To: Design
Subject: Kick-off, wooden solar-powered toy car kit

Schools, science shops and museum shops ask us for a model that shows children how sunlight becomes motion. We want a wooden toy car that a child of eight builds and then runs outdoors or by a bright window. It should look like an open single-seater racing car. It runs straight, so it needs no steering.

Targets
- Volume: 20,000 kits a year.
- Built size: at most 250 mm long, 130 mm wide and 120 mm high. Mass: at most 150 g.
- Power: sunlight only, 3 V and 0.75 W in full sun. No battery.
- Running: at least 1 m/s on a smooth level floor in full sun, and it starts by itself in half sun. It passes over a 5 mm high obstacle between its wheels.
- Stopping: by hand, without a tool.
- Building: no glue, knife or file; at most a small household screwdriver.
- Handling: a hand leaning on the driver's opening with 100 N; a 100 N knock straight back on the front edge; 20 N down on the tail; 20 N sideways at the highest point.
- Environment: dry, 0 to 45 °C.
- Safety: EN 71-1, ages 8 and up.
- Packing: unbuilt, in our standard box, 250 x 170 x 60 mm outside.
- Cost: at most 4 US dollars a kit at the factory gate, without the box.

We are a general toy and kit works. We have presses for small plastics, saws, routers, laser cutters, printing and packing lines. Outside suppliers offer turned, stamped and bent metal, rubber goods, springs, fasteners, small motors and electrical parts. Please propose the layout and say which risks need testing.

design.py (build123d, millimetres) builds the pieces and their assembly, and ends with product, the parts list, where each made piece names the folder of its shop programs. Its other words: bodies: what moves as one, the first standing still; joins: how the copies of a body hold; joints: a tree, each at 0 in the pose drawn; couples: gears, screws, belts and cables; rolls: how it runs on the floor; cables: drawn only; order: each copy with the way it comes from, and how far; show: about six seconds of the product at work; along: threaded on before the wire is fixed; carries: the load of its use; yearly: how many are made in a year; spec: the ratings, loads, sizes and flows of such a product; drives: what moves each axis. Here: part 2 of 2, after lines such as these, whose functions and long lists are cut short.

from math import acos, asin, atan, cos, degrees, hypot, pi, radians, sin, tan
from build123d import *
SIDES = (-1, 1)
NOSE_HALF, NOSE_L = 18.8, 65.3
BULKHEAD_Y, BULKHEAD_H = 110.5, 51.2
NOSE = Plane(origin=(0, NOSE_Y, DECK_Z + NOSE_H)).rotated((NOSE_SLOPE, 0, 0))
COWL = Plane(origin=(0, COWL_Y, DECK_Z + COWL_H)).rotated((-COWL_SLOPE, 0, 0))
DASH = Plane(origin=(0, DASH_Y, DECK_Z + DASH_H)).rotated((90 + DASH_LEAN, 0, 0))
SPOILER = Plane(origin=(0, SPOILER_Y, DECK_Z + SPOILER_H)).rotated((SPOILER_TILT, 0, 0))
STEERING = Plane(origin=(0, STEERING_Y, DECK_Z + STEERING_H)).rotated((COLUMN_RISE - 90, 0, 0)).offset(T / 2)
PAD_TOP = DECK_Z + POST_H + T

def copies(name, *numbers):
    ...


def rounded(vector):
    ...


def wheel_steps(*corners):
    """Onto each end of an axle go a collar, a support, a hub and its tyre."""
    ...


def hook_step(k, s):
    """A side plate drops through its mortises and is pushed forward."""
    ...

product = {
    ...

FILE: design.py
    "order": [
        {"put": ["Deck-1"]},
        {"group": "rear set", "steps": [{"put": ["Axle-2"]}, {"put": ["Axle gear-1"], "from": [-1, 0, 0], "travel": 60}, *wheel_steps(3, 4)]},
        {"put": ["@rear set"], "from": [0, 1, 0], "travel": 45},
        {"group": "front set", "steps": [{"put": ["Axle-1"]}, *wheel_steps(1, 2)]},
        {"put": ["@front set"], "from": [0, -1, 0], "travel": 45},
        {"group": "motor set", "steps": [
            {"put": ["Motor plate-1"]},
            {"put": ["Motor-1", "Motor rotor-1"], "from": [1, 0, 0], "travel": 15},
            {"put": copies("Motor screw", 1, 2), "from": [-1, 0, 0], "travel": 15},
            {"put": ["Pinion-1"], "from": [-1, 0, 0], "travel": 10}]},
        {"put": ["@motor set"], "from": [0, 0, 1], "travel": 30},
        *(hook_step(k, s) for k, s in zip((1, 2), SIDES)),
        {"put": ["Cowl-1"], "from": rounded(COWL.z_dir), "travel": 15},
        {"put": ["Bulkhead-1"], "from": [0, 0, 1], "travel": 35},
        {"put": ["Seat back-1"], "from": [0, 0, 1], "travel": 20},
        {"group": "dashboard set", "steps": [
            {"put": ["Dashboard-1"]},
            {"put": ["Steering column-1"], "from": rounded(-DASH.z_dir), "travel": 10},
            {"put": ["Steering wheel-1"], "from": rounded(STEERING.z_dir), "travel": 10}]},
        {"put": ["@dashboard set"], "from": rounded(DASH.y_dir), "travel": 20},
        {"put": ["Nose-1"], "from": rounded(NOSE.z_dir), "travel": 20},
        {"put": copies("Spoiler strut", 1, 2), "from": [0, 1, 0], "travel": 25},
        {"put": ["Spoiler-1"], "from": rounded(SPOILER.z_dir), "travel": 10},
        {"put": ["Panel post-1"], "from": [0, 0, 1], "travel": 30},
        {"put": ["Panel pad-1"], "from": [0, 0, 1], "travel": 10},
        {"put": copies("Tape", 1, 2), "from": [0, 0, 1], "travel": 10},
        {"put": ["Panel-1", *copies("Panel cells", 1, 2)], "from": [0, 0, 1], "travel": 10},
        # The plug comes on the panel's leads and the socket on the motor's; the last step only mates them
        {"put": ["Plug-1", "Socket-1", *copies("Plug contact", 1, 2), *copies("Socket pin", 1, 2)], "from": [-1, 0, 0], "travel": 20},
    ],
    "show": [{"move": {"rear axle": 180}, "seconds": 2}, {"move": {"rear axle": 1080}, "seconds": 4, "steady": True}],
    "carries": [{"on": copies("Side plate", 1, 2), "newtons": 100}],  # a hand that leans on the car
    "spec": {"grams": 115, "size": [220, 114, 106], "volts": 3, "watts": 0.75,
             "loads": [{"on": "Nose-1", "newtons": 100, "way": [0, 1, 0], "at": rounded(NOSE.from_local_coords((0, 1 - NOSE_L, 0)))},
                       {"on": "Spoiler-1", "newtons": 20, "way": [0, 0, -1], "at": rounded(SPOILER.origin)},
                       {"on": "Panel pad-1", "newtons": 20, "way": [1, 0, 0], "at": [0, BULKHEAD_Y, PAD_TOP]}]},
}
